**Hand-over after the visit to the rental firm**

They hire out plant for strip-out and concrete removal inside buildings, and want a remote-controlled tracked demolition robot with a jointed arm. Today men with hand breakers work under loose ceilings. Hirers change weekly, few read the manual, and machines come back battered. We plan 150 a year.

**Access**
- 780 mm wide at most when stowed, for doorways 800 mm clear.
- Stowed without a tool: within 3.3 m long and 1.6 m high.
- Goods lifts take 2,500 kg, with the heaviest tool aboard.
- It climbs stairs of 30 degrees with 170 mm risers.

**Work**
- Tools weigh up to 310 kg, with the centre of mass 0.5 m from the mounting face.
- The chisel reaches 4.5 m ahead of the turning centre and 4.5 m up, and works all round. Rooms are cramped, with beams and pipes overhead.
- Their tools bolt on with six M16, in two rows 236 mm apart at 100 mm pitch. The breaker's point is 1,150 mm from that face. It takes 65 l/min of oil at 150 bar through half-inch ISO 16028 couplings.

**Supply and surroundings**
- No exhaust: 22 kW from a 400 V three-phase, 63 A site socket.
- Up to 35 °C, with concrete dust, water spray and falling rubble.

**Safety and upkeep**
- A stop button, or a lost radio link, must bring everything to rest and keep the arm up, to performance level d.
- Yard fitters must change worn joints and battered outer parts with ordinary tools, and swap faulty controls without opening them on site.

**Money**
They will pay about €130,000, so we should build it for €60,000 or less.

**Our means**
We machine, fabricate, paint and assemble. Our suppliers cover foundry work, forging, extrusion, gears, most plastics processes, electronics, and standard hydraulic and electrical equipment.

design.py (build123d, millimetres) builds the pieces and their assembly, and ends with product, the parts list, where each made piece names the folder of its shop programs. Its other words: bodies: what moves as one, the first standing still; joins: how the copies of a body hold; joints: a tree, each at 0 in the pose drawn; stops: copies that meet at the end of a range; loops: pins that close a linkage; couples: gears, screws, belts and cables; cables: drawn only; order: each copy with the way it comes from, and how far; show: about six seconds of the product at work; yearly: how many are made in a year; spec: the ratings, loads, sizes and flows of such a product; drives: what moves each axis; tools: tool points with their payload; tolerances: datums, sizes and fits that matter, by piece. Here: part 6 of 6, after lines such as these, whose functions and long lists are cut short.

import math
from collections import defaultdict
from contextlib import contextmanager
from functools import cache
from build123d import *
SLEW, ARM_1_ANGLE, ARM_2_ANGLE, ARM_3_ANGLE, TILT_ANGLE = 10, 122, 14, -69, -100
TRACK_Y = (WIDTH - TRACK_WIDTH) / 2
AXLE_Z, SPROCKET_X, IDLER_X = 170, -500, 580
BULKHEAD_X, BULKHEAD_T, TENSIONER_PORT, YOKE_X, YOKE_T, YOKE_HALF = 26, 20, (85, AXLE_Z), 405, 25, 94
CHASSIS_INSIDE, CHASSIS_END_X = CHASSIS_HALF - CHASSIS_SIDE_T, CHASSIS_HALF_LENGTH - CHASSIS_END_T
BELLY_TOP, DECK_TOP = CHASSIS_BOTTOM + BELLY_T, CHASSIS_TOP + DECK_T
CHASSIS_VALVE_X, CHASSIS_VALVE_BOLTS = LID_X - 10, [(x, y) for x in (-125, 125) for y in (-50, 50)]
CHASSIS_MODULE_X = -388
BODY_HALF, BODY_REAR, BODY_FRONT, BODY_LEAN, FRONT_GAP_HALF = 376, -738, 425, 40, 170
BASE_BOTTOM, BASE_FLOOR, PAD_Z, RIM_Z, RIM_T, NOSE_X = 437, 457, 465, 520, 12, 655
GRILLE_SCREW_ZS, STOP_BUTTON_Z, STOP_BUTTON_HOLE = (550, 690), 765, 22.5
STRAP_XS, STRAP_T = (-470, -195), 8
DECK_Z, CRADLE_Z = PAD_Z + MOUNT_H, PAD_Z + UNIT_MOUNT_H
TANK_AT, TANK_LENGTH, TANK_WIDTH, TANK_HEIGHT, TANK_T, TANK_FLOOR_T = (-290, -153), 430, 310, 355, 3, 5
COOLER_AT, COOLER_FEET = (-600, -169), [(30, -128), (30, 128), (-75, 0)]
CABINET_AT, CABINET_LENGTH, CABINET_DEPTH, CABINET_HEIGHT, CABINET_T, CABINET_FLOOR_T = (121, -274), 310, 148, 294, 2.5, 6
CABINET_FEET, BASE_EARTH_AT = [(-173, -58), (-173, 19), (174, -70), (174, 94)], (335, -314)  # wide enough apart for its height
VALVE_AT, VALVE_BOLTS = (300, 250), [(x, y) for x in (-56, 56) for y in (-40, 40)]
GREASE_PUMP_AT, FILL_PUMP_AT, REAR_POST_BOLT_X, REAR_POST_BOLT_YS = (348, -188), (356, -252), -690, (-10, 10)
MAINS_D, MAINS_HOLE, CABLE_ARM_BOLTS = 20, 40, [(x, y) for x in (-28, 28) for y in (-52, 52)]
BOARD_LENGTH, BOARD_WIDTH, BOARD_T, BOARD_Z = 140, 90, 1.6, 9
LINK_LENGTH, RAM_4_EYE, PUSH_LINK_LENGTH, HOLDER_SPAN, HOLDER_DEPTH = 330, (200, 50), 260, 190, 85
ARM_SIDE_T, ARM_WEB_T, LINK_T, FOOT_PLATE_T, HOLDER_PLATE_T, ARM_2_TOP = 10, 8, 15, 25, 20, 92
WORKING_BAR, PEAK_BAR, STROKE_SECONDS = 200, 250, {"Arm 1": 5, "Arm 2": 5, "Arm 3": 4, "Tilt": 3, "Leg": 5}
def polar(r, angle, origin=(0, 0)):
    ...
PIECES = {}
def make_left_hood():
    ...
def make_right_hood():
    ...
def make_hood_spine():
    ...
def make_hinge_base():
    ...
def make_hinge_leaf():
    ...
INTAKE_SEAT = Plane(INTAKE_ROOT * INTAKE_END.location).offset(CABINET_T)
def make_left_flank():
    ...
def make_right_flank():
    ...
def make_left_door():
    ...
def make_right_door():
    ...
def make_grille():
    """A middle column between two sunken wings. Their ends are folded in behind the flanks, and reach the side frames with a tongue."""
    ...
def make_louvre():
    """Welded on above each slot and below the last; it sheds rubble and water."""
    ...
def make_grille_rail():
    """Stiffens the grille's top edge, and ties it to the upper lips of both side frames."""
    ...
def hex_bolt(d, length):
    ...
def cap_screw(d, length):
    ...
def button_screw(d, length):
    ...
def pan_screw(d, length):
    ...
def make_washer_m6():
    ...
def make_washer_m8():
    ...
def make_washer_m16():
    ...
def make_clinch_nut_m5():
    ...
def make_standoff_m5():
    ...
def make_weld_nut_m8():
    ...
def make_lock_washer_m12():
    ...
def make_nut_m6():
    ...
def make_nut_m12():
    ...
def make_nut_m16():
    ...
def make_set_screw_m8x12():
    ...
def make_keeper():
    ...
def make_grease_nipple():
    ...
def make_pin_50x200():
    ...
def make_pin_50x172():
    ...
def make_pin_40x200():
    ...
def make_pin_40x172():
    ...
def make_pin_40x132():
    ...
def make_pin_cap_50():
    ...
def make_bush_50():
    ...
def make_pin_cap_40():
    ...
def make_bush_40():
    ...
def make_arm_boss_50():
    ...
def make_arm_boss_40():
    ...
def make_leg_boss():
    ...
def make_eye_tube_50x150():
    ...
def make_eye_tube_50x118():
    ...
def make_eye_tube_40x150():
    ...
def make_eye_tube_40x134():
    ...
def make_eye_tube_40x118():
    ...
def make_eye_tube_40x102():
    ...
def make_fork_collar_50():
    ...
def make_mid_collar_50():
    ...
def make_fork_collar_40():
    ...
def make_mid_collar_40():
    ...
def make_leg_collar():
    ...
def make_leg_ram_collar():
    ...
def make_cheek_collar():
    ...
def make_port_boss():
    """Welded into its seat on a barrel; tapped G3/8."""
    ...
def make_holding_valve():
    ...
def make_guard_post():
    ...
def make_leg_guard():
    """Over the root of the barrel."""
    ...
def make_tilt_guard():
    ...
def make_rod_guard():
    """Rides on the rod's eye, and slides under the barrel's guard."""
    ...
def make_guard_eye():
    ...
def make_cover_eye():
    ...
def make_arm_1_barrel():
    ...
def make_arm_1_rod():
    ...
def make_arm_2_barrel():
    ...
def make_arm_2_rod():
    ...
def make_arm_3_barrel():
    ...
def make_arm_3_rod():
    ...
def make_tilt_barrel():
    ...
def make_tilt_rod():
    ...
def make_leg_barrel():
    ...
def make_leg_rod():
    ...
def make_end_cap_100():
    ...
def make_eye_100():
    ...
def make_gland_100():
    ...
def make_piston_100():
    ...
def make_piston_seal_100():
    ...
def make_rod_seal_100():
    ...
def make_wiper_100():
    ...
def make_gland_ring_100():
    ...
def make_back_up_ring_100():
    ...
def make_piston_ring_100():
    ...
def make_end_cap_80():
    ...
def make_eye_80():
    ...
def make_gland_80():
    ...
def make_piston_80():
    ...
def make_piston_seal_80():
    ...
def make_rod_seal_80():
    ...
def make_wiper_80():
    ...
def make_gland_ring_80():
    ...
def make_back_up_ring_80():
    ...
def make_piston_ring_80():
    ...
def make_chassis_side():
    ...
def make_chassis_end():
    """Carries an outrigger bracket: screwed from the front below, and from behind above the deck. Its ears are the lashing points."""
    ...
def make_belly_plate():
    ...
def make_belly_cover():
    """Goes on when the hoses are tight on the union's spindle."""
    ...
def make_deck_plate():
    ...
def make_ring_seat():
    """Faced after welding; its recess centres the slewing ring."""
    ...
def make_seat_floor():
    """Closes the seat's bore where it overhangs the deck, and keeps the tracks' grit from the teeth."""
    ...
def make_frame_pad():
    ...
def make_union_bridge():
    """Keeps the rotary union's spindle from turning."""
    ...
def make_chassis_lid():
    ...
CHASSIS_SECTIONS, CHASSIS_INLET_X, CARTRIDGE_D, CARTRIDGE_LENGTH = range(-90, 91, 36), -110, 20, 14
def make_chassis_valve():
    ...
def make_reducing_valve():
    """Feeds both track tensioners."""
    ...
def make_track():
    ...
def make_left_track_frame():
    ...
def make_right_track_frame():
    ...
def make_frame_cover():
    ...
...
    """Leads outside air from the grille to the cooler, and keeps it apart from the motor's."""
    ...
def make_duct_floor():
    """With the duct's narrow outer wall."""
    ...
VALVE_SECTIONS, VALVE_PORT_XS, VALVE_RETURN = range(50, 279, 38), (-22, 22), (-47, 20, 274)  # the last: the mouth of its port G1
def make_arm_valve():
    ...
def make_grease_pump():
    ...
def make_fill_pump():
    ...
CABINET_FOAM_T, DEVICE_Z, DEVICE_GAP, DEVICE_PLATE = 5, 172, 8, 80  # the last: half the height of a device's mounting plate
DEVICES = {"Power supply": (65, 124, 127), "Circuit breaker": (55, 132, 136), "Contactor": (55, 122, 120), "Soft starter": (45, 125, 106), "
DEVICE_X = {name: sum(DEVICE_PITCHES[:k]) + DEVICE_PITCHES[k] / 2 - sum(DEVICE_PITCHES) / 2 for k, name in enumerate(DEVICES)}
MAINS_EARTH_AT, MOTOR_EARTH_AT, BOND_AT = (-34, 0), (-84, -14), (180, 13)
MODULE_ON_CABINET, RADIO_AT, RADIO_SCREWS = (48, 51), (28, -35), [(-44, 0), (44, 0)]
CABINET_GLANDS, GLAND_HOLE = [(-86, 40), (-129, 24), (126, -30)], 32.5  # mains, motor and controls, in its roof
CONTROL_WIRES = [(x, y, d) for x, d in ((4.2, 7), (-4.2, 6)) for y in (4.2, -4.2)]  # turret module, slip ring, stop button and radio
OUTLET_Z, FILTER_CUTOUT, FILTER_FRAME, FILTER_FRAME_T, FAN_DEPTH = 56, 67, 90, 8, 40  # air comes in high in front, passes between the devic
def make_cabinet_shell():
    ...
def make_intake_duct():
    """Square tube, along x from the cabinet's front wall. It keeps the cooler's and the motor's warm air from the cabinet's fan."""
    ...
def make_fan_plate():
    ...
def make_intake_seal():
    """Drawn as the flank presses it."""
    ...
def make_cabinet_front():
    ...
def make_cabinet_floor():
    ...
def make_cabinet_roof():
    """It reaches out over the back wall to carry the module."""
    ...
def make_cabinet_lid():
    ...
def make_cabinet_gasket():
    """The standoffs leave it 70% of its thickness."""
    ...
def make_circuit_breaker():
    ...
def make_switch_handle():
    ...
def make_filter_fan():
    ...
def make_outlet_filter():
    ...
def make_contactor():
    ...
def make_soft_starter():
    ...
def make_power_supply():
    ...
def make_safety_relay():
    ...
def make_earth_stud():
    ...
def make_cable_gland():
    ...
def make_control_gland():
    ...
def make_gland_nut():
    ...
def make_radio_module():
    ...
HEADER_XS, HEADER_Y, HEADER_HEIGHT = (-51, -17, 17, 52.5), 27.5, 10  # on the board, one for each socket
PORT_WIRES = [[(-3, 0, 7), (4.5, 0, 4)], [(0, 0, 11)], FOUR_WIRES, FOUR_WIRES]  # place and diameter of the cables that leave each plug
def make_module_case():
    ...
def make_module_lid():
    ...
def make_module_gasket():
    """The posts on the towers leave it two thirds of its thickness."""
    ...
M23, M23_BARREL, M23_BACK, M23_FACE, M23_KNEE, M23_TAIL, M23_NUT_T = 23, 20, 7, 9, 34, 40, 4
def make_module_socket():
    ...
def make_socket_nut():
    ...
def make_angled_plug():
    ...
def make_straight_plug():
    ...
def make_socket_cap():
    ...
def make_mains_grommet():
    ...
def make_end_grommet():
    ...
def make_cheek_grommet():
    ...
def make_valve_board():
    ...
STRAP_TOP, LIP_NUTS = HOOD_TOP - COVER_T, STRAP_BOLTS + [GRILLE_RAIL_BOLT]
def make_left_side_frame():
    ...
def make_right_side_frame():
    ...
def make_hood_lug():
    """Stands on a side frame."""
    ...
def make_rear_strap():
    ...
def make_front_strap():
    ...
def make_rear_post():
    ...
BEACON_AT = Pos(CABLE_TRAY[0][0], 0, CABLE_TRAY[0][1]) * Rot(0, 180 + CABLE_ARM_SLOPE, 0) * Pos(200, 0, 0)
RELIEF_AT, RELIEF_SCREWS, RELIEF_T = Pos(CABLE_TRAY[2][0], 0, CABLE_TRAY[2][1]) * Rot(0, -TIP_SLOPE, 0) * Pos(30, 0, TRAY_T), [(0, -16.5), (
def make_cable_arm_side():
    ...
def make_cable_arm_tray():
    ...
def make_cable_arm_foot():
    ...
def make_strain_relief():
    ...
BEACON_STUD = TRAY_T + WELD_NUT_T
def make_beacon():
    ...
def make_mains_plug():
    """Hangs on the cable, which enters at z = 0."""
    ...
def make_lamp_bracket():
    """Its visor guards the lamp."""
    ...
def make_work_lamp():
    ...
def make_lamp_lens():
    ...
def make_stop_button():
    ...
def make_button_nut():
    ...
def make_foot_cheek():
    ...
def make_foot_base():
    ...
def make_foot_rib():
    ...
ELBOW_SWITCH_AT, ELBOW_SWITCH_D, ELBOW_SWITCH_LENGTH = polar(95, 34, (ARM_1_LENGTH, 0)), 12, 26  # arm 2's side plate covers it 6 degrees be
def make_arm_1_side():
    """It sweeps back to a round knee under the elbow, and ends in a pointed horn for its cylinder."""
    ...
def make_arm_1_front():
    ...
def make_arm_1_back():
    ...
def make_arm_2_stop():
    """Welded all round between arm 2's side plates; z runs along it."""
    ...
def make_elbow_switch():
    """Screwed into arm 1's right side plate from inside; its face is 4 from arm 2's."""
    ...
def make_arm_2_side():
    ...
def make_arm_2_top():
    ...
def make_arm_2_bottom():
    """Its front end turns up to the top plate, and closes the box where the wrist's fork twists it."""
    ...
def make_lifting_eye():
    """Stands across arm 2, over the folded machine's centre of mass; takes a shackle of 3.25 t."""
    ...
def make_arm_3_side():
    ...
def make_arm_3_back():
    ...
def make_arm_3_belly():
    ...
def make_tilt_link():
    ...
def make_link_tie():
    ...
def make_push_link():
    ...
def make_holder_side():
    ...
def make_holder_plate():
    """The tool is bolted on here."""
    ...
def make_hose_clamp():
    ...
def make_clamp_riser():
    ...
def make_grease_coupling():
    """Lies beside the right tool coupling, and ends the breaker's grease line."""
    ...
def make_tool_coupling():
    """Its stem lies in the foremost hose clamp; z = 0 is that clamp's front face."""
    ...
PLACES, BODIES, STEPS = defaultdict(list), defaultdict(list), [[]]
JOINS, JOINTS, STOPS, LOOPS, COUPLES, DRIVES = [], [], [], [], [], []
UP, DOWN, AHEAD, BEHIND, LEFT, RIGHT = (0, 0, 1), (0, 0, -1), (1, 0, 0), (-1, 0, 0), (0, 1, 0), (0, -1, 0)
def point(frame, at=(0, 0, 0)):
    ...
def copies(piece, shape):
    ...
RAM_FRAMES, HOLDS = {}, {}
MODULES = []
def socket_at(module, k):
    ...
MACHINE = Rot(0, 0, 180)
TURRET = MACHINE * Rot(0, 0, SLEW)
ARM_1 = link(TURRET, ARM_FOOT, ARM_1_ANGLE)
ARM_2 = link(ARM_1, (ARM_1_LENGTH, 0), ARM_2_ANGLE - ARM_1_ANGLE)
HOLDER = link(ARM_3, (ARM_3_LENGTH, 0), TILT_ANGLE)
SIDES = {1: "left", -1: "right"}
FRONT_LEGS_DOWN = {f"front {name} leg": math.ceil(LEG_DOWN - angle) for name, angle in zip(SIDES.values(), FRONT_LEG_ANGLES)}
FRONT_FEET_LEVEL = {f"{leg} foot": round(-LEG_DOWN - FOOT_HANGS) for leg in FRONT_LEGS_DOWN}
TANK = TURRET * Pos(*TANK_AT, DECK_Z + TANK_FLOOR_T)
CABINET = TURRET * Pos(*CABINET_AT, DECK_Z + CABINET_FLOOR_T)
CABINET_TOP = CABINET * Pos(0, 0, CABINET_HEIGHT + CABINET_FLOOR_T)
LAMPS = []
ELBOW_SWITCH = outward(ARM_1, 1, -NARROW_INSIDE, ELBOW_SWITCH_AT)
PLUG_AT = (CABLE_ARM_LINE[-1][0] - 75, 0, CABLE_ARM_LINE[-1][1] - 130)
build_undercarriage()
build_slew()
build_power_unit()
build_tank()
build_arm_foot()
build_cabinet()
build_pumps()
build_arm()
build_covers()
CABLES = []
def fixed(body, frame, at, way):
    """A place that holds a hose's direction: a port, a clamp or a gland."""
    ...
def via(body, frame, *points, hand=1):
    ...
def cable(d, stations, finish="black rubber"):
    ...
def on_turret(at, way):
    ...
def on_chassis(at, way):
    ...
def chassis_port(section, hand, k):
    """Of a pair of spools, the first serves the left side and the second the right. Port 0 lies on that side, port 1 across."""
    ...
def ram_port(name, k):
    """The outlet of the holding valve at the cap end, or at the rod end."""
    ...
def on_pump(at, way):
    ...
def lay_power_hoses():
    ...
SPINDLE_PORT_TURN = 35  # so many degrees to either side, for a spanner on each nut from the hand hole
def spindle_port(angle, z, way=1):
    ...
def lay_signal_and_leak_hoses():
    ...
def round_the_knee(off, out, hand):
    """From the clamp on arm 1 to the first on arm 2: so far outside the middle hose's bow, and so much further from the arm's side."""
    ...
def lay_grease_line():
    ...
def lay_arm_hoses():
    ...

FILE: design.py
def lay_chassis_hoses():
    inlet_x = CHASSIS_VALVE_X + CHASSIS_INLET_X
    # From the spools of the rear legs, the tracks and the front legs: each side's first and second hose
    starts = {1: [via("chassis", MACHINE, (338, 34, 304)), via("chassis", MACHINE, (331, -5, 312)), via("chassis", MACHINE, (407, 80, 320)), via("chassis", MACHINE, (402, 60, 324)),
                  via("chassis", MACHINE, (603, 51, 319)), via("chassis", MACHINE, (611, 24, 337))],
              -1: [via("chassis", MACHINE, (345, -56, 312)), via("chassis", MACHINE, (361, -14, 313)), via("chassis", MACHINE, (435, -69, 321)), via("chassis", MACHINE, (434, -39, 325)),
                   via("chassis", MACHINE, (633, -25, 325)), via("chassis", MACHINE, (617, -1, 331))]}
    for hand, name in SIDES.items():
        cable(17, spindle_port(hand * SPINDLE_PORT_TURN, 245) + via("chassis", MACHINE, (123, 56, 236), hand=hand) + on_chassis((inlet_x, hand * 24, 190), AHEAD))
        cable(8, on_chassis((inlet_x, hand * 35, 155), BEHIND) + via("chassis", MACHINE, (250, 79, 161), (161, 89, 167), hand=hand) + on_chassis((TENSIONER_PORT[0], hand * CHASSIS_INSIDE, AXLE_Z), (0, hand, 0))
              + on_chassis((TENSIONER_PORT[0], hand * (TRACK_Y - TENSIONER_HALF), AXLE_Z), (0, hand, 0)))
        rear_0, rear_1, track_0, track_1, front_0, front_1 = (chassis_port(2 * (k // 2), hand, k % 2) + start for k, start in enumerate(starts[hand]))
        front, rear = f"front {name} leg", f"rear {name} leg"
        cable(11, rear_0 + via("chassis", MACHINE, (20, 78, 316), (-592, 26, 301), (-768, 15, 301), (-844, 19, 370), (-841, 8, 449), hand=hand) + ram_port(rear, 0))
        cable(11, rear_1 + via("chassis", MACHINE, (44, 61, 310), (-582, 17, 330), (-762, 7, 311), (-816, 12, 361), (-839, 35, 443), (-818, 58, 507), hand=hand)
              + via(*RAM_FRAMES[rear][:2], (70, -36, 70), (130, -32, 69), (220, -18, 72), hand=hand) + ram_port(rear, 1))
        cable(14, track_0 + via("chassis", MACHINE, (68, 128, 226), (-326, 37, 276), (-455, 19, 201), hand=hand) + on_chassis((SPROCKET_X + 22, hand * 74, AXLE_Z + 14), (0, hand, 0)))
        cable(14, track_1 + via("chassis", MACHINE, (109, 118, 261), (-351, 75, 319), (-507, 30, 199), hand=hand) + on_chassis((SPROCKET_X - 22, hand * 74, AXLE_Z + 14), (0, hand, 0)))
        cable(11, front_0 + via("chassis", MACHINE, (786, 8, 288), (874, 9, 341), (858, 9, 428), hand=hand) + ram_port(front, 0))
        cable(11, front_1 + via("chassis", MACHINE, (796, 8, 303), (860, 24, 365), (815, 23, 505), hand=hand) + via(*RAM_FRAMES[front][:2], (70, 38, 69), (130, 32, 69), (220, 18, 72), hand=hand) + ram_port(front, 1))


TURRET_MODULE, CHASSIS_MODULE = CABINET_TOP * Pos(*MODULE_ON_CABINET), MACHINE * Pos(CHASSIS_MODULE_X, 0, BELLY_TOP) * Rot(0, 0, -90)
CORE_COLOURS = ("brown plastic", "black plastic", "grey plastic")
CORES = [(3.3, -3.3), (3.3, 3.3), (-3.3, 3.3), (-3.3, -3.3)]  # three phases and the earth


def from_module(port, wire=0):
    """Down out of an angled plug on the turret's module."""
    dx, dy, _ = PORT_WIRES[port][wire]
    return fixed("slew", socket_at(TURRET_MODULE, port), (dx, M23_TAIL, M23_KNEE + dy), LEFT)


def from_chassis_module(port):
    return fixed("chassis", socket_at(CHASSIS_MODULE, port), (0, 0, M23_BARREL + M23_TAIL), UP)


def from_gland(k, dx=0, dy=0):
    """Up through a gland in the cabinet's roof."""
    x, y = CABINET_GLANDS[k]
    return [fixed("slew", CABINET, (x + dx, y + dy, CABINET_HEIGHT + z), UP)[0] for z in (0, CABINET_FLOOR_T + 25)]


def backward(stations):
    return [[body, at, way and [-v for v in way]] for body, at, way in stations[::-1]]


def terminal(name, k, upper, back=0):
    """Where a wire leaves a device in the cabinet, above or below."""
    width, height, depth = DEVICES[name]
    at = (DEVICE_X[name] + (k - 1) * 0.3 * width, CABINET_DEPTH / 2 - CABINET_T - depth + 40 + back, DEVICE_Z + (height if upper else -height) / 2)
    return fixed("slew", CABINET, at, UP if upper else DOWN)


def in_cabinet(at, way):
    return fixed("slew", CABINET, at, way)


def bridge(start, end):
    """A wire that arches from one terminal to another that faces the same way."""
    a, b, way = Vector(*start[-1][1]), Vector(*end[-1][1]), Vector(*start[-1][2])
    arch = [(a + b + (a - b) * along + way * (b - a).length * rise) / 2 for along, rise in (polar(1, turn) for turn in (45, 90, 135))]
    return start + [["slew", [round(v, 3) for v in p], None] for p in arch] + backward(end)


def lay_mains():
    cable(MAINS_D, from_gland(0) + via("slew", TURRET, (16, -230, 871), (-157, -156, 890), (-237, -77, 885), (-427, 3, 854)) + on_turret((STRAP_XS[0], 0, STRAP_TOP), UP)
          + via("slew", TURRET, (-575, 25, 1123), (-679, 22, 1165)) + [fixed("slew", TURRET * RELIEF_AT, (x, 0, RELIEF_T / 2), BEHIND)[0] for x in (16, -16)] + fixed("plug", TURRET, PLUG_AT, DOWN))
    half, top, rear, front = TERMINAL_BOX
    cable(MAINS_D, from_gland(1) + via("slew", TURRET, (-31, -243, 877), (-215, -128, 867), (-259, -7, 860)) + on_pump((-half, top - 45, (rear + front) / 2), AHEAD))
    mains, motor = ([from_gland(gland, *at)[:1] for at in CORES] for gland in (0, 1))
    phases = [(via("slew", CABINET, (-62, 14, 260)), via("slew", CABINET, (41, 41, 83), (-132, 59, 70), (-142, 53, 128), (-140, 50, 238))),
              (via("slew", CABINET, (-47, 23, 258)), via("slew", CABINET, (66, 47, 46), (-131, 49, 84), (-146, 49, 128), (-141, 58, 235))),
              (via("slew", CABINET, (-25, 35, 251)), via("slew", CABINET, (101, 53, 72), (-128, 66, 78), (-144, 58, 143), (-140, 63, 243)))]
    for k, (colour, (to_breaker, to_motor)) in enumerate(zip(CORE_COLOURS, phases)):
        cable(4.5, backward(mains[k]) + to_breaker + backward(terminal("Circuit breaker", k, True, 30 + 14 * k)), colour)
        cable(4.5, bridge(terminal("Circuit breaker", k, False, 16 + 7 * k), terminal("Contactor", k, False, 7 * k)), colour)
        cable(4.5, bridge(terminal("Contactor", k, True, 14 + 7 * k), terminal("Soft starter", k, True, 7 * k)), colour)
        cable(4.5, terminal("Soft starter", k, False, 30 + 7 * k) + to_motor + motor[k], colour)
    cable(3, terminal("Soft starter", 0, False, 16) + via("slew", CABINET, (36, 61, 72), (-128, 60, 72), (-147, 66, 125), (-148, 66, 215), (-147, 55, 260)) + from_gland(1, -7.5, 0)[:1], "white plastic")  # thermistor
    cable(4.5, backward(mains[3]) + via("slew", CABINET, (-94, 24, 271), (-88, 10, 268)) + in_cabinet((MAINS_EARTH_AT[0] - 20, MAINS_EARTH_AT[1], CABINET_HEIGHT - 6.5), AHEAD), "green plastic")
    cable(4.5, backward(motor[3]) + via("slew", CABINET, (-149, -3, 245), (-143, -27, 259)) + in_cabinet((MOTOR_EARTH_AT[0] - 20, MOTOR_EARTH_AT[1], CABINET_HEIGHT - 6.5), AHEAD), "green plastic")
    cable(4.5, in_cabinet((*polar(20, -45, BOND_AT), 6.5), (1, -1, 0)) + via("slew", TURRET, (357, -283, 504), (375, -303, 482)) + on_turret((BASE_EARTH_AT[0] + 20, BASE_EARTH_AT[1], PAD_Z + 6.5), BEHIND), "green plastic")
    cable(5, bridge(terminal("Circuit breaker", 0, False, 45), terminal("Power supply", 1, False, 36)))
    cable(5, terminal("Power supply", 1, True, 72) + via("slew", CABINET, (-74, 60, 262), (97, 60, 256)) + backward(terminal("Safety relay", 1, True, 60)), "red plastic")
    cable(4, bridge(terminal("Safety relay", 1, True, 46), terminal("Contactor", 2, True, 51)), "red plastic")
    cable(4, bridge(terminal("Safety relay", 1, True, 34), terminal("Soft starter", 0, True, 25)), "red plastic")
    fan_leads = [via("slew", CABINET, (140, 1, 84), (147, 17, 132), (150, 7, 180)), via("slew", CABINET, (147, -28, 107), (146, -38, 133), (148, -3, 181))]
    for k, x, colour, way in zip((0, 2), (4, -4), ("red plastic", "black plastic"), fan_leads):
        cable(3, terminal("Safety relay", k, False) + way + fixed("slew", TURRET * INTAKE_SEAT.location, (x, -31, -FAN_DEPTH), UP), colour)


def lay_controls():
    module, slip_ring, button, radio = (terminal("Safety relay", 1 + x / 6.75, True, y - 4) + from_gland(2, x, y) for x, y, _ in CONTROL_WIRES)
    cable(7, module + via("slew", TURRET, (265, -277, 864), (302, -183, 814), (251, -154, 738), (139, -146, 736), (118, -143, 758)) + backward(from_module(0)))
    cable(7, slip_ring + via("slew", TURRET, (304, -257, 862), (330, -181, 788), (267, -148, 682), (165, -116, 614), (86, -59, 586)) + on_turret((*polar(34, -30), 580), (*polar(-1, -30), 0)))
    cable(6, button + via("slew", TURRET, (217, -303, 870), (62, -321, 855), (-190, -305, 835), (-400, -306, 835), (-504, -287, 833), (-544, -221, 828), (-552, -90, 820), (-616, -11, 791)) + on_turret((BODY_REAR + 45, 0, STOP_BUTTON_Z), BEHIND))
    cable(6, bridge(radio, fixed("slew", CABINET_TOP, (RADIO_AT[0] + 25, RADIO_AT[1] - 12, 32), UP)))
    cable(4, from_module(0, 1) + via("slew", TURRET, (110, -162, 756), (54, -197, 800), (72, -264, 815)) + fixed("slew", CABINET_TOP, (RADIO_AT[0] - 35, RADIO_AT[1] + 14, 20), AHEAD))
    cable(11, from_module(1) + via("slew", TURRET, (128, -131, 743), (69, -96, 730), (-26, -72, 832), (-63, 7, 837), (-25, 96, 808), (53, 295, 799), (192, 337, 836))
          + [on_turret((VALVE_AT[0] - 6, VALVE_AT[1] + 89.5, PAD_Z + z), DOWN)[0] for z in (VALVE_SECTIONS[-1], VALVE_SECTIONS[0])])
    cable(4.5, from_module(2, 0) + via("slew", TURRET, (167, -148, 756), (106, -162, 739), (-6, -167, 820), (-106, -141, 884), (-229, -150, 917), (-277, -167, 895))
          + fixed("slew", TANK, (*SENSOR_AT, TANK_HEIGHT + SOCKET_HEIGHT + 22), DOWN))
    cable(4.5, from_module(2, 1) + via("slew", TURRET, (172, -154, 761), (90, -169, 782), (21, -176, 833), (-100, -181, 861), (-237, -192, 875)) + fixed("slew", TANK, (FILTER_AT[0] + 39, FILTER_AT[1], TANK_HEIGHT + 35), BEHIND))
    cable(4.5, from_module(2, 2) + via("slew", TURRET, (150, -148, 762), (89, -123, 768), (34, -147, 847), (-97, -126, 854), (-348, -108, 855), (-489, -117, 863), (-545, -187, 774))
          + on_turret((COOLER_AT[0] + 49, COOLER_AT[1], DECK_Z + 205), DOWN))
    cable(4.5, from_module(2, 3) + via("slew", TURRET, (163, -133, 730), (65, -146, 769), (25, -154, 818), (-104, -99, 871), (-370, -5, 872), (-436, -28, 876), (-466, 17, 963), (-487, 18, 989), (-598, 10, 1067))
          + fixed("slew", TURRET * BEACON_AT, (0, 0, -BEACON_STUD), UP))
    cable(4.5, from_module(3, 0) + via("slew", TURRET, (242, -157, 744), (303, -206, 672), (345, -242, 660)) + on_turret((*FILL_PUMP_AT, PAD_Z + 170), DOWN))
    cable(4.5, from_module(3, 1) + via("slew", TURRET, (245, -154, 765), (325, -185, 766)) + on_turret((*GREASE_PUMP_AT, PAD_Z + 270), DOWN))
    cable(4.5, from_module(3, 2) + via("slew", TURRET, (254, -138, 744), (377, -145, 690), (474, -155, 601)) + fixed("slew", LAMPS[2], (30, 0, 11), BEHIND))
    cable(4.5, from_module(3, 3) + via("slew", TURRET, (262, -126, 738), (371, -124, 646), (510, -140, 656)) + via("arm 1", ARM_1, (174, -142, -33), (329, -118, 18), (410, -98, 68), (460, -64, 88), (550, -51, 77), (680, -50, 82), (839, -24, 72), (920, 0, 56))
          + fixed("arm 1", ELBOW_SWITCH, (0, 0, ELBOW_SWITCH_LENGTH), DOWN))
    under_foot = [on_turret((NOSE_X - 5, y, (BASE_FLOOR + PAD_Z) / 2), LEFT)[0] for y in FOOT_PAD[2:]]
    cable(4.5, fixed("slew", LAMPS[2], (0, -30, 11), RIGHT) + via("slew", TURRET, (537, -214, 480)) + under_foot + via("slew", TURRET, (535, 209, 478)) + fixed("slew", LAMPS[1], (0, -30, 11), LEFT))
    cable(4.5, fixed("slew", LAMPS[1], (-30, 0, 11), BEHIND) + via("slew", TURRET, (510, 135, 590)) + via("arm 1", ARM_1, (135, 127, -31), (325, 116, 6)) + round_the_knee(12, 16, 1) + via("arm 2", ARM_2, (371, 132, 34), (699, 108, 68), (842, 89, 122))
          + fixed("arm 2", LAMPS[0], (30, 0, 11), BEHIND))
    cable(7, spindle_port(180, 235) + via("chassis", MACHINE, (-177, 35, 191)) + backward(from_chassis_module(0)))
    cable(11, from_chassis_module(1) + via("chassis", MACHINE, (-164, -121, 194), (-121, -129, 168), (182, -118, 143)) + [on_chassis((CHASSIS_VALVE_X + x, -105.5, BELLY_TOP + 55), AHEAD)[0] for x in (CHASSIS_SECTIONS[0] - 20, CHASSIS_SECTIONS[-1])])
    for body, module in MODULES:
        for k, x in enumerate(HEADER_XS):
            cable(2.5, fixed(body, socket_at(module, k), (0, 0, -M23_BACK), DOWN) + fixed(body, module, (x, HEADER_Y, BOARD_Z + BOARD_T + HEADER_HEIGHT), DOWN), "red plastic")


lay_power_hoses()
lay_arm_hoses()
lay_chassis_hoses()
lay_mains()
lay_controls()
lay_signal_and_leak_hoses()
lay_grease_line()


if __name__ == "__main__":
    assembly = Compound(children=[
        *copies("Belly plate", make_belly_plate()),  # Belly plate
        *copies("Chassis side", make_chassis_side()),  # Chassis side
        *copies("Union bridge", make_union_bridge()),  # Union bridge
        *copies("Chassis end", make_chassis_end()),  # Chassis end
        *copies("Deck plate", make_deck_plate()),  # Deck plate
        *copies("Ring seat", make_ring_seat()),  # Ring seat
        *copies("Seat floor", make_seat_floor()),  # Seat floor
        *copies("Frame pad", make_frame_pad()),  # Frame pad
        *copies("Left track frame", make_left_track_frame()),  # Left track frame
        *copies("Bulkhead", make_bulkhead()),  # Bulkhead
        *copies("Idler rail", make_idler_rail()),  # Idler rail
        *copies("Cap screw M16x25", cap_screw(16, 25)),  # Cap screw M16x25
        *copies("Tensioner", make_tensioner()),  # Tensioner
        *copies("Tensioner rod", make_tensioner_rod()),  # Tensioner rod
        *copies("Idler yoke", make_idler_yoke()),  # Idler yoke
        *copies("Bolt M16x45", hex_bolt(16, 45)),  # Bolt M16x45
        *copies("Idler axle", make_idler_axle()),  # Idler axle
        *copies("Idler", make_idler()),  # Idler
        *copies("Cap screw M16x45", cap_screw(16, 45)),  # Cap screw M16x45
        *copies("Roller axle", make_roller_axle()),  # Roller axle

        *copies("Roller", make_roller()),  # Roller
        *copies("Bolt M16x30", hex_bolt(16, 30)),  # Bolt M16x30
        *copies("Release valve", make_release_valve()),  # Release valve
        *copies("Frame cover", make_frame_cover()),  # Frame cover
        *copies("Button screw M8x12", button_screw(8, 12)),  # Button screw M8x12
        *copies("Travel motor", make_travel_motor()),  # Travel motor
        *copies("Travel hub", make_travel_hub()),  # Travel hub
        *copies("Cap screw M10x25", cap_screw(10, 25)),  # Cap screw M10x25
        *copies("Sprocket", make_sprocket()),  # Sprocket
        *copies("Cap screw M10x40", cap_screw(10, 40)),  # Cap screw M10x40
        *copies("Track", make_track()),  # Track
        *copies("Right track frame", make_right_track_frame()),  # Right track frame
        *copies("End grommet", make_end_grommet()),  # End grommet
        *copies("Dowel", make_dowel()),  # Dowel
        *copies("Inner cheek", make_inner_cheek()),  # Inner cheek
        *copies("Bracket diaphragm", make_bracket_diaphragm()),  # Bracket diaphragm
        *copies("Outer cheek", make_outer_cheek()),  # Outer cheek
        *copies("Bracket back", make_bracket_back()),  # Bracket back
        *copies("Bracket gusset", make_bracket_gusset()),  # Bracket gusset
        *copies("Bracket web", make_bracket_web()),  # Bracket web
        *copies("Cheek collar", make_cheek_collar()),  # Cheek collar
        *copies("Cheek grommet", make_cheek_grommet()),  # Cheek grommet
        *copies("Leg side", make_leg_side()),  # Leg side
        *copies("Leg boss", make_leg_boss()),  # Leg boss
        *copies("Leg bottom", make_leg_bottom()),  # Leg bottom
        *copies("Leg top", make_leg_top()),  # Leg top
        *copies("Leg ram collar", make_leg_ram_collar()),  # Leg ram collar
        *copies("Leg collar", make_leg_collar()),  # Leg collar
        *copies("Bush 40", make_bush_40()),  # Bush 40
        *copies("Foot block", make_foot_block()),  # Foot block
        *copies("Foot lug", make_foot_lug()),  # Foot lug
        *copies("Pin 40x132", make_pin_40x132()),  # Pin 40x132
        *copies("Keeper", make_keeper()),  # Keeper
        *copies("Pin cap 40", make_pin_cap_40()),  # Pin cap 40
        *copies("Lock washer M12", make_lock_washer_m12()),  # Lock washer M12
        *copies("Bolt M12x25", hex_bolt(12, 25)),  # Bolt M12x25
        *copies("Grease nipple", make_grease_nipple()),  # Grease nipple
        *copies("Leg barrel", make_leg_barrel()),  # Leg barrel
        *copies("End cap 80", make_end_cap_80()),  # End cap 80
        *copies("Eye 80", make_eye_80()),  # Eye 80
        *copies("Port boss", make_port_boss()),  # Port boss
        *copies("Guard post", make_guard_post()),  # Guard post
        *copies("Eye tube 40x134", make_eye_tube_40x134()),  # Eye tube 40x134
        *copies("Leg rod", make_leg_rod()),  # Leg rod
        *copies("Cover eye", make_cover_eye()),  # Cover eye
        *copies("Eye tube 40x102", make_eye_tube_40x102()),  # Eye tube 40x102
        *copies("Gland 80", make_gland_80()),  # Gland 80
        *copies("Rod seal 80", make_rod_seal_80()),  # Rod seal 80
        *copies("Wiper 80", make_wiper_80()),  # Wiper 80
        *copies("Back-up ring 80", make_back_up_ring_80()),  # Back-up ring 80
        *copies("Gland ring 80", make_gland_ring_80()),  # Gland ring 80
        *copies("Piston ring 80", make_piston_ring_80()),  # Piston ring 80
        *copies("Piston 80", make_piston_80()),  # Piston 80
        *copies("Set screw M8x12", make_set_screw_m8x12()),  # Set screw M8x12
        *copies("Piston seal 80", make_piston_seal_80()),  # Piston seal 80
        *copies("Holding valve", make_holding_valve()),  # Holding valve
        *copies("Button screw M8x16", button_screw(8, 16)),  # Button screw M8x16
        *copies("Leg guard", make_leg_guard()),  # Leg guard
        *copies("Leg cover", make_leg_cover()),  # Leg cover
        *copies("Pin 40x172", make_pin_40x172()),  # Pin 40x172
        *copies("Cap screw M16x40", cap_screw(16, 40)),  # Cap screw M16x40
        *copies("Chassis valve", make_chassis_valve()),  # Chassis valve
        *copies("Reducing valve", make_reducing_valve()),  # Reducing valve
        *copies("Cap screw M8x18", cap_screw(8, 18)),  # Cap screw M8x18
        *copies("Module case", make_module_case()),  # Module case
        *copies("Valve board", make_valve_board()),  # Valve board
        *copies("Module socket", make_module_socket()),  # Module socket
        *copies("Socket nut", make_socket_nut()),  # Socket nut
        *copies("Tapping screw 2.9x6.5", pan_screw(2.9, 6.5)),  # Tapping screw 2.9x6.5
        *copies("Module lid", make_module_lid()),  # Module lid
        *copies("Module gasket", make_module_gasket()),  # Module gasket
        *copies("Straight plug", make_straight_plug()),  # Straight plug
        *copies("Socket cap", make_socket_cap()),  # Socket cap
        *copies("Tapping screw 3.5x13", pan_screw(3.5, 13)),  # Tapping screw 3.5x13
        *copies("Button screw M6x10", button_screw(6, 10)),  # Button screw M6x10
        *copies("Chassis lid", make_chassis_lid()),  # Chassis lid
        *copies("Inner ring", make_inner_ring()),  # Inner ring
        *copies("Outer ring", make_outer_ring()),  # Outer ring
        *copies("Cap screw M16x50", cap_screw(16, 50)),  # Cap screw M16x50
        *copies("Base plate", make_base_plate()),  # Base plate
        *copies("Ring stud", make_ring_stud()),  # Ring stud
        *copies("Washer M16", make_washer_m16()),  # Washer M16
        *copies("Nut M16", make_nut_m16()),  # Nut M16
        *copies("Access plug", make_access_plug()),  # Access plug
        *copies("Slew motor", make_slew_motor()),  # Slew motor
        *copies("Slew shaft", make_slew_shaft()),  # Slew shaft
        *copies("Pinion", make_pinion()),  # Pinion
        *copies("Cap screw M12x35", cap_screw(12, 35)),  # Cap screw M12x35
        *copies("Union housing", make_union_housing()),  # Union housing
        *copies("Union spindle", make_union_spindle()),  # Union spindle
        *copies("Belly cover", make_belly_cover()),  # Belly cover
        *copies("Cap screw M8x25", cap_screw(8, 25)),  # Cap screw M8x25
        *copies("Rubber mount", make_rubber_mount()),  # Rubber mount
        *copies("Cabinet mount", make_cabinet_mount()),  # Cabinet mount
        *copies("Unit mount", make_unit_mount()),  # Unit mount
        *copies("Left side frame", make_left_side_frame()),  # Left side frame
        *copies("Weld nut M8", make_weld_nut_m8()),  # Weld nut M8
        *copies("Hood lug", make_hood_lug()),  # Hood lug
        *copies("Cap screw M8x20", cap_screw(8, 20)),  # Cap screw M8x20
        *copies("Right side frame", make_right_side_frame()),  # Right side frame
        *copies("Motor", make_motor()),  # Motor
        *copies("Motor rotor", make_motor_rotor()),  # Motor rotor
        *copies("Coupling", make_coupling()),  # Coupling
        *copies("Bell housing", make_bell_housing()),  # Bell housing
        *copies("Bolt M16x65", hex_bolt(16, 65)),  # Bolt M16x65
        *copies("Motor cradle", make_motor_cradle()),  # Motor cradle
        *copies("Bolt M12x45", hex_bolt(12, 45)),  # Bolt M12x45
        *copies("Nut M12", make_nut_m12()),  # Nut M12
        *copies("Tank shell", make_tank_shell()),  # Tank shell
        *copies("Tank rear", make_tank_rear()),  # Tank rear
        *copies("Tank front", make_tank_front()),  # Tank front
        *copies("Filter flange", make_filter_flange()),  # Filter flange
        *copies("Suction socket", make_suction_socket()),  # Suction socket
        *copies("Dip pipe", make_dip_pipe()),  # Dip pipe
        *copies("Tank floor", make_tank_floor()),  # Tank floor
        *copies("Tank baffle", make_tank_baffle()),  # Tank baffle
        *copies("Tank socket", make_tank_socket()),  # Tank socket
        *copies("Suction elbow", make_suction_elbow()),  # Suction elbow
        *copies("Level gauge", make_level_gauge()),  # Level gauge
        *copies("Leak oil tee", make_leak_oil_tee()),  # Leak oil tee
        *copies("Breather", make_breather()),  # Breather
        *copies("Oil sensor", make_oil_sensor()),  # Oil sensor
        *copies("Drain plug", make_drain_plug()),  # Drain plug
        *copies("Filter ring", make_filter_ring()),  # Filter ring
        *copies("Return filter", make_return_filter()),  # Return filter
        *copies("Bolt M10x16", hex_bolt(10, 16)),  # Bolt M10x16
        *copies("Oil cooler", make_oil_cooler()),  # Oil cooler
        *copies("Cooler duct", make_cooler_duct()),  # Cooler duct
        *copies("Duct floor", make_duct_floor()),  # Duct floor
        *copies("Foot base", make_foot_base()),  # Foot base
        *copies("Foot rib", make_foot_rib()),  # Foot rib
        *copies("Foot cheek", make_foot_cheek()),  # Foot cheek
        *copies("Fork collar 50", make_fork_collar_50()),  # Fork collar 50
        *copies("Arm 1 barrel", make_arm_1_barrel()),  # Arm 1 barrel
        *copies("End cap 100", make_end_cap_100()),  # End cap 100
        *copies("Eye 100", make_eye_100()),  # Eye 100
        *copies("Eye tube 50x150", make_eye_tube_50x150()),  # Eye tube 50x150
        *copies("Bush 50", make_bush_50()),  # Bush 50
        *copies("Arm 1 rod", make_arm_1_rod()),  # Arm 1 rod
        *copies("Eye tube 50x118", make_eye_tube_50x118()),  # Eye tube 50x118
        *copies("Gland 100", make_gland_100()),  # Gland 100
        *copies("Rod seal 100", make_rod_seal_100()),  # Rod seal 100
        *copies("Wiper 100", make_wiper_100()),  # Wiper 100
        *copies("Back-up ring 100", make_back_up_ring_100()),  # Back-up ring 100
        *copies("Gland ring 100", make_gland_ring_100()),  # Gland ring 100
        *copies("Piston ring 100", make_piston_ring_100()),  # Piston ring 100
        *copies("Piston 100", make_piston_100()),  # Piston 100
        *copies("Piston seal 100", make_piston_seal_100()),  # Piston seal 100
        *copies("Pin 50x200", make_pin_50x200()),  # Pin 50x200
        *copies("Pin cap 50", make_pin_cap_50()),  # Pin cap 50
        *copies("Arm 2 barrel", make_arm_2_barrel()),  # Arm 2 barrel
        *copies("Arm 2 rod", make_arm_2_rod()),  # Arm 2 rod
        *copies("Cabinet shell", make_cabinet_shell()),  # Cabinet shell
        *copies("Intake duct", make_intake_duct()),  # Intake duct
        *copies("Fan plate", make_fan_plate()),  # Fan plate
        *copies("Clinch nut M5", make_clinch_nut_m5()),  # Clinch nut M5
        *copies("Cabinet front", make_cabinet_front()),  # Cabinet front
        *copies("Standoff M5", make_standoff_m5()),  # Standoff M5
        *copies("Cabinet floor", make_cabinet_floor()),  # Cabinet floor
        *copies("Cabinet roof", make_cabinet_roof()),  # Cabinet roof
        *copies("Cable gland", make_cable_gland()),  # Cable gland
        *copies("Gland nut", make_gland_nut()),  # Gland nut
        *copies("Control gland", make_control_gland()),  # Control gland
        *copies("Earth stud", make_earth_stud()),  # Earth stud
        *copies("Filter fan", make_filter_fan()),  # Filter fan
        *copies("Button screw M5x16", button_screw(5, 16)),  # Button screw M5x16
        *copies("Outlet filter", make_outlet_filter()),  # Outlet filter
        *copies("Intake seal", make_intake_seal()),  # Intake seal
        *copies("Cap screw M10x20", cap_screw(10, 20)),  # Cap screw M10x20
        *copies("Power supply", make_power_supply()),  # Power supply
        *copies("Circuit breaker", make_circuit_breaker()),  # Circuit breaker
        *copies("Contactor", make_contactor()),  # Contactor
        *copies("Soft starter", make_soft_starter()),  # Soft starter
        *copies("Safety relay", make_safety_relay()),  # Safety relay
        *copies("Cap screw M5x10", cap_screw(5, 10)),  # Cap screw M5x10
        *copies("Cabinet lid", make_cabinet_lid()),  # Cabinet lid
        *copies("Cabinet gasket", make_cabinet_gasket()),  # Cabinet gasket
        *copies("Switch handle", make_switch_handle()),  # Switch handle
        *copies("Button nut", make_button_nut()),  # Button nut
        *copies("Button screw M5x8", button_screw(5, 8)),  # Button screw M5x8
        *copies("Radio module", make_radio_module()),  # Radio module
        *copies("Angled plug", make_angled_plug()),  # Angled plug
        *copies("Pump", make_pump()),  # Pump
        *copies("Pump shaft", make_pump_shaft()),  # Pump shaft
        *copies("Cap screw M12x30", cap_screw(12, 30)),  # Cap screw M12x30
        *copies("Arm valve", make_arm_valve()),  # Arm valve
        *copies("Cap screw M10x30", cap_screw(10, 30)),  # Cap screw M10x30
        *copies("Grease pump", make_grease_pump()),  # Grease pump
        *copies("Fill pump", make_fill_pump()),  # Fill pump
        *copies("Arm 1 side", make_arm_1_side()),  # Arm 1 side
        *copies("Arm boss 50", make_arm_boss_50()),  # Arm boss 50
        *copies("Arm 1 front", make_arm_1_front()),  # Arm 1 front
        *copies("Arm 1 back", make_arm_1_back()),  # Arm 1 back
        *copies("Elbow switch", make_elbow_switch()),  # Elbow switch
        *copies("Mid collar 50", make_mid_collar_50()),  # Mid collar 50
        *copies("Pin 50x172", make_pin_50x172()),  # Pin 50x172
        *copies("Hose clamp", make_hose_clamp()),  # Hose clamp
        *copies("Bolt M8x45", hex_bolt(8, 45)),  # Bolt M8x45
        *copies("Arm 2 side", make_arm_2_side()),  # Arm 2 side
        *copies("Arm 2 top", make_arm_2_top()),  # Arm 2 top
        *copies("Arm 2 bottom", make_arm_2_bottom()),  # Arm 2 bottom
        *copies("Arm 2 stop", make_arm_2_stop()),  # Arm 2 stop
        *copies("Fork collar 40", make_fork_collar_40()),  # Fork collar 40
        *copies("Lifting eye", make_lifting_eye()),  # Lifting eye
        *copies("Arm 3 barrel", make_arm_3_barrel()),  # Arm 3 barrel
        *copies("Eye tube 40x150", make_eye_tube_40x150()),  # Eye tube 40x150
        *copies("Arm 3 rod", make_arm_3_rod()),  # Arm 3 rod
        *copies("Eye tube 40x118", make_eye_tube_40x118()),  # Eye tube 40x118
        *copies("Pin 40x200", make_pin_40x200()),  # Pin 40x200
        *copies("Clamp riser", make_clamp_riser()),  # Clamp riser
        *copies("Bolt M8x70", hex_bolt(8, 70)),  # Bolt M8x70
        *copies("Tool coupling", make_tool_coupling()),  # Tool coupling
        *copies("Grease coupling", make_grease_coupling()),  # Grease coupling
        *copies("Lamp bracket", make_lamp_bracket()),  # Lamp bracket
        *copies("Bolt M8x14", hex_bolt(8, 14)),  # Bolt M8x14
        *copies("Work lamp", make_work_lamp()),  # Work lamp
        *copies("Lamp lens", make_lamp_lens()),  # Lamp lens
        *copies("Bolt M8x16", hex_bolt(8, 16)),  # Bolt M8x16
        *copies("Arm 3 side", make_arm_3_side()),  # Arm 3 side
        *copies("Arm boss 40", make_arm_boss_40()),  # Arm boss 40
        *copies("Arm 3 back", make_arm_3_back()),  # Arm 3 back
        *copies("Arm 3 belly", make_arm_3_belly()),  # Arm 3 belly
        *copies("Mid collar 40", make_mid_collar_40()),  # Mid collar 40
        *copies("Link tie", make_link_tie()),  # Link tie
        *copies("Tilt link", make_tilt_link()),  # Tilt link
        *copies("Tilt barrel", make_tilt_barrel()),  # Tilt barrel
        *copies("Tilt rod", make_tilt_rod()),  # Tilt rod
        *copies("Guard eye", make_guard_eye()),  # Guard eye
        *copies("Rod guard", make_rod_guard()),  # Rod guard
        *copies("Tilt guard", make_tilt_guard()),  # Tilt guard
        *copies("Holder plate", make_holder_plate()),  # Holder plate
        *copies("Holder side", make_holder_side()),  # Holder side
        *copies("Push link", make_push_link()),  # Push link
        *copies("Bolt M8x20", hex_bolt(8, 20)),  # Bolt M8x20
        *copies("Rear post", make_rear_post()),  # Rear post
        *copies("Rear strap", make_rear_strap()),  # Rear strap
        *copies("Front strap", make_front_strap()),  # Front strap
        *copies("Mains grommet", make_mains_grommet()),  # Mains grommet
        *copies("Grille", make_grille()),  # Grille
        *copies("Grille rail", make_grille_rail()),  # Grille rail
        *copies("Louvre", make_louvre()),  # Louvre
        *copies("Stop button", make_stop_button()),  # Stop button
        *copies("Washer M8", make_washer_m8()),  # Washer M8
        *copies("Button screw M8x14", button_screw(8, 14)),  # Button screw M8x14
        *copies("Left flank", make_left_flank()),  # Left flank
        *copies("Left door", make_left_door()),  # Left door
        *copies("Button screw M8x20", button_screw(8, 20)),  # Button screw M8x20
        *copies("Left hood", make_left_hood()),  # Left hood
        *copies("Hinge base", make_hinge_base()),  # Hinge base
        *copies("Hinge leaf", make_hinge_leaf()),  # Hinge leaf
        *copies("Button screw M6x16", button_screw(6, 16)),  # Button screw M6x16
        *copies("Washer M6", make_washer_m6()),  # Washer M6
        *copies("Nut M6", make_nut_m6()),  # Nut M6
        *copies("Right flank", make_right_flank()),  # Right flank
        *copies("Right door", make_right_door()),  # Right door
        *copies("Right hood", make_right_hood()),  # Right hood
        *copies("Hood spine", make_hood_spine()),  # Hood spine
        *copies("Cable arm foot", make_cable_arm_foot()),  # Cable arm foot
        *copies("Cable arm side", make_cable_arm_side()),  # Cable arm side
        *copies("Cable arm tray", make_cable_arm_tray()),  # Cable arm tray
        *copies("Beacon", make_beacon()),  # Beacon
        *copies("Strain relief", make_strain_relief()),  # Strain relief
        *copies("Cap screw M6x40", cap_screw(6, 40)),  # Cap screw M6x40
        *copies("Mains plug", make_mains_plug()),  # Mains plug
    ])

PAYLOAD_KG, TOOL_POINT = 310, point(HOLDER, (HOLDER_DEPTH + HOLDER_PLATE_T, 0, HOLDER_SPAN / 2))

product = {
    "name": "Remote-controlled tracked demolition robot",
    "yearly": 150,
    "pieces": PIECES,
    "bodies": dict(BODIES),
    "joins": JOINS,
    "joints": JOINTS,
    "stops": STOPS,
    "loops": LOOPS,
    "couples": COUPLES,
    "drives": DRIVES,
    "tools": [{"on": "Holder plate-1", "at": TOOL_POINT, "payload_kg": PAYLOAD_KG}],
    "cables": CABLES,
    "order": STEPS[0],
    "show": [{"light": True, "seconds": 0.2},
             {"move": {"left track": 300, "right track": 300, "pump shaft": 720}, "seconds": 1},
             {"move": FRONT_LEGS_DOWN | FRONT_FEET_LEVEL, "seconds": 1.2},
             {"move": {"slew": 40, "arm 2": 62, "arm 3": 60, "tool tilt": 70}, "seconds": 1.3},
             {"move": {"slew": -SLEW, "arm 1": -35, "arm 2": 70, "arm 3": 50, "tool tilt": 100}, "seconds": 1.2},
             {"move": {"arm 1": -66, "arm 2": 55, "arm 3": 20, "tool tilt": 110}, "seconds": 1.3}],
    "spec": {"grams": 1960000, "volts": 400, "watts": 22000,
             "loads": [{"on": "Holder plate-1", "newtons": round(9.81 * PAYLOAD_KG), "way": DOWN, "at": TOOL_POINT}, *[{"in": barrel, "bar": PEAK_BAR} for barrel, _ in HOLDS.values()]]},
    "tolerances": {"together": [["Chassis end", "Bracket back"]]},
}
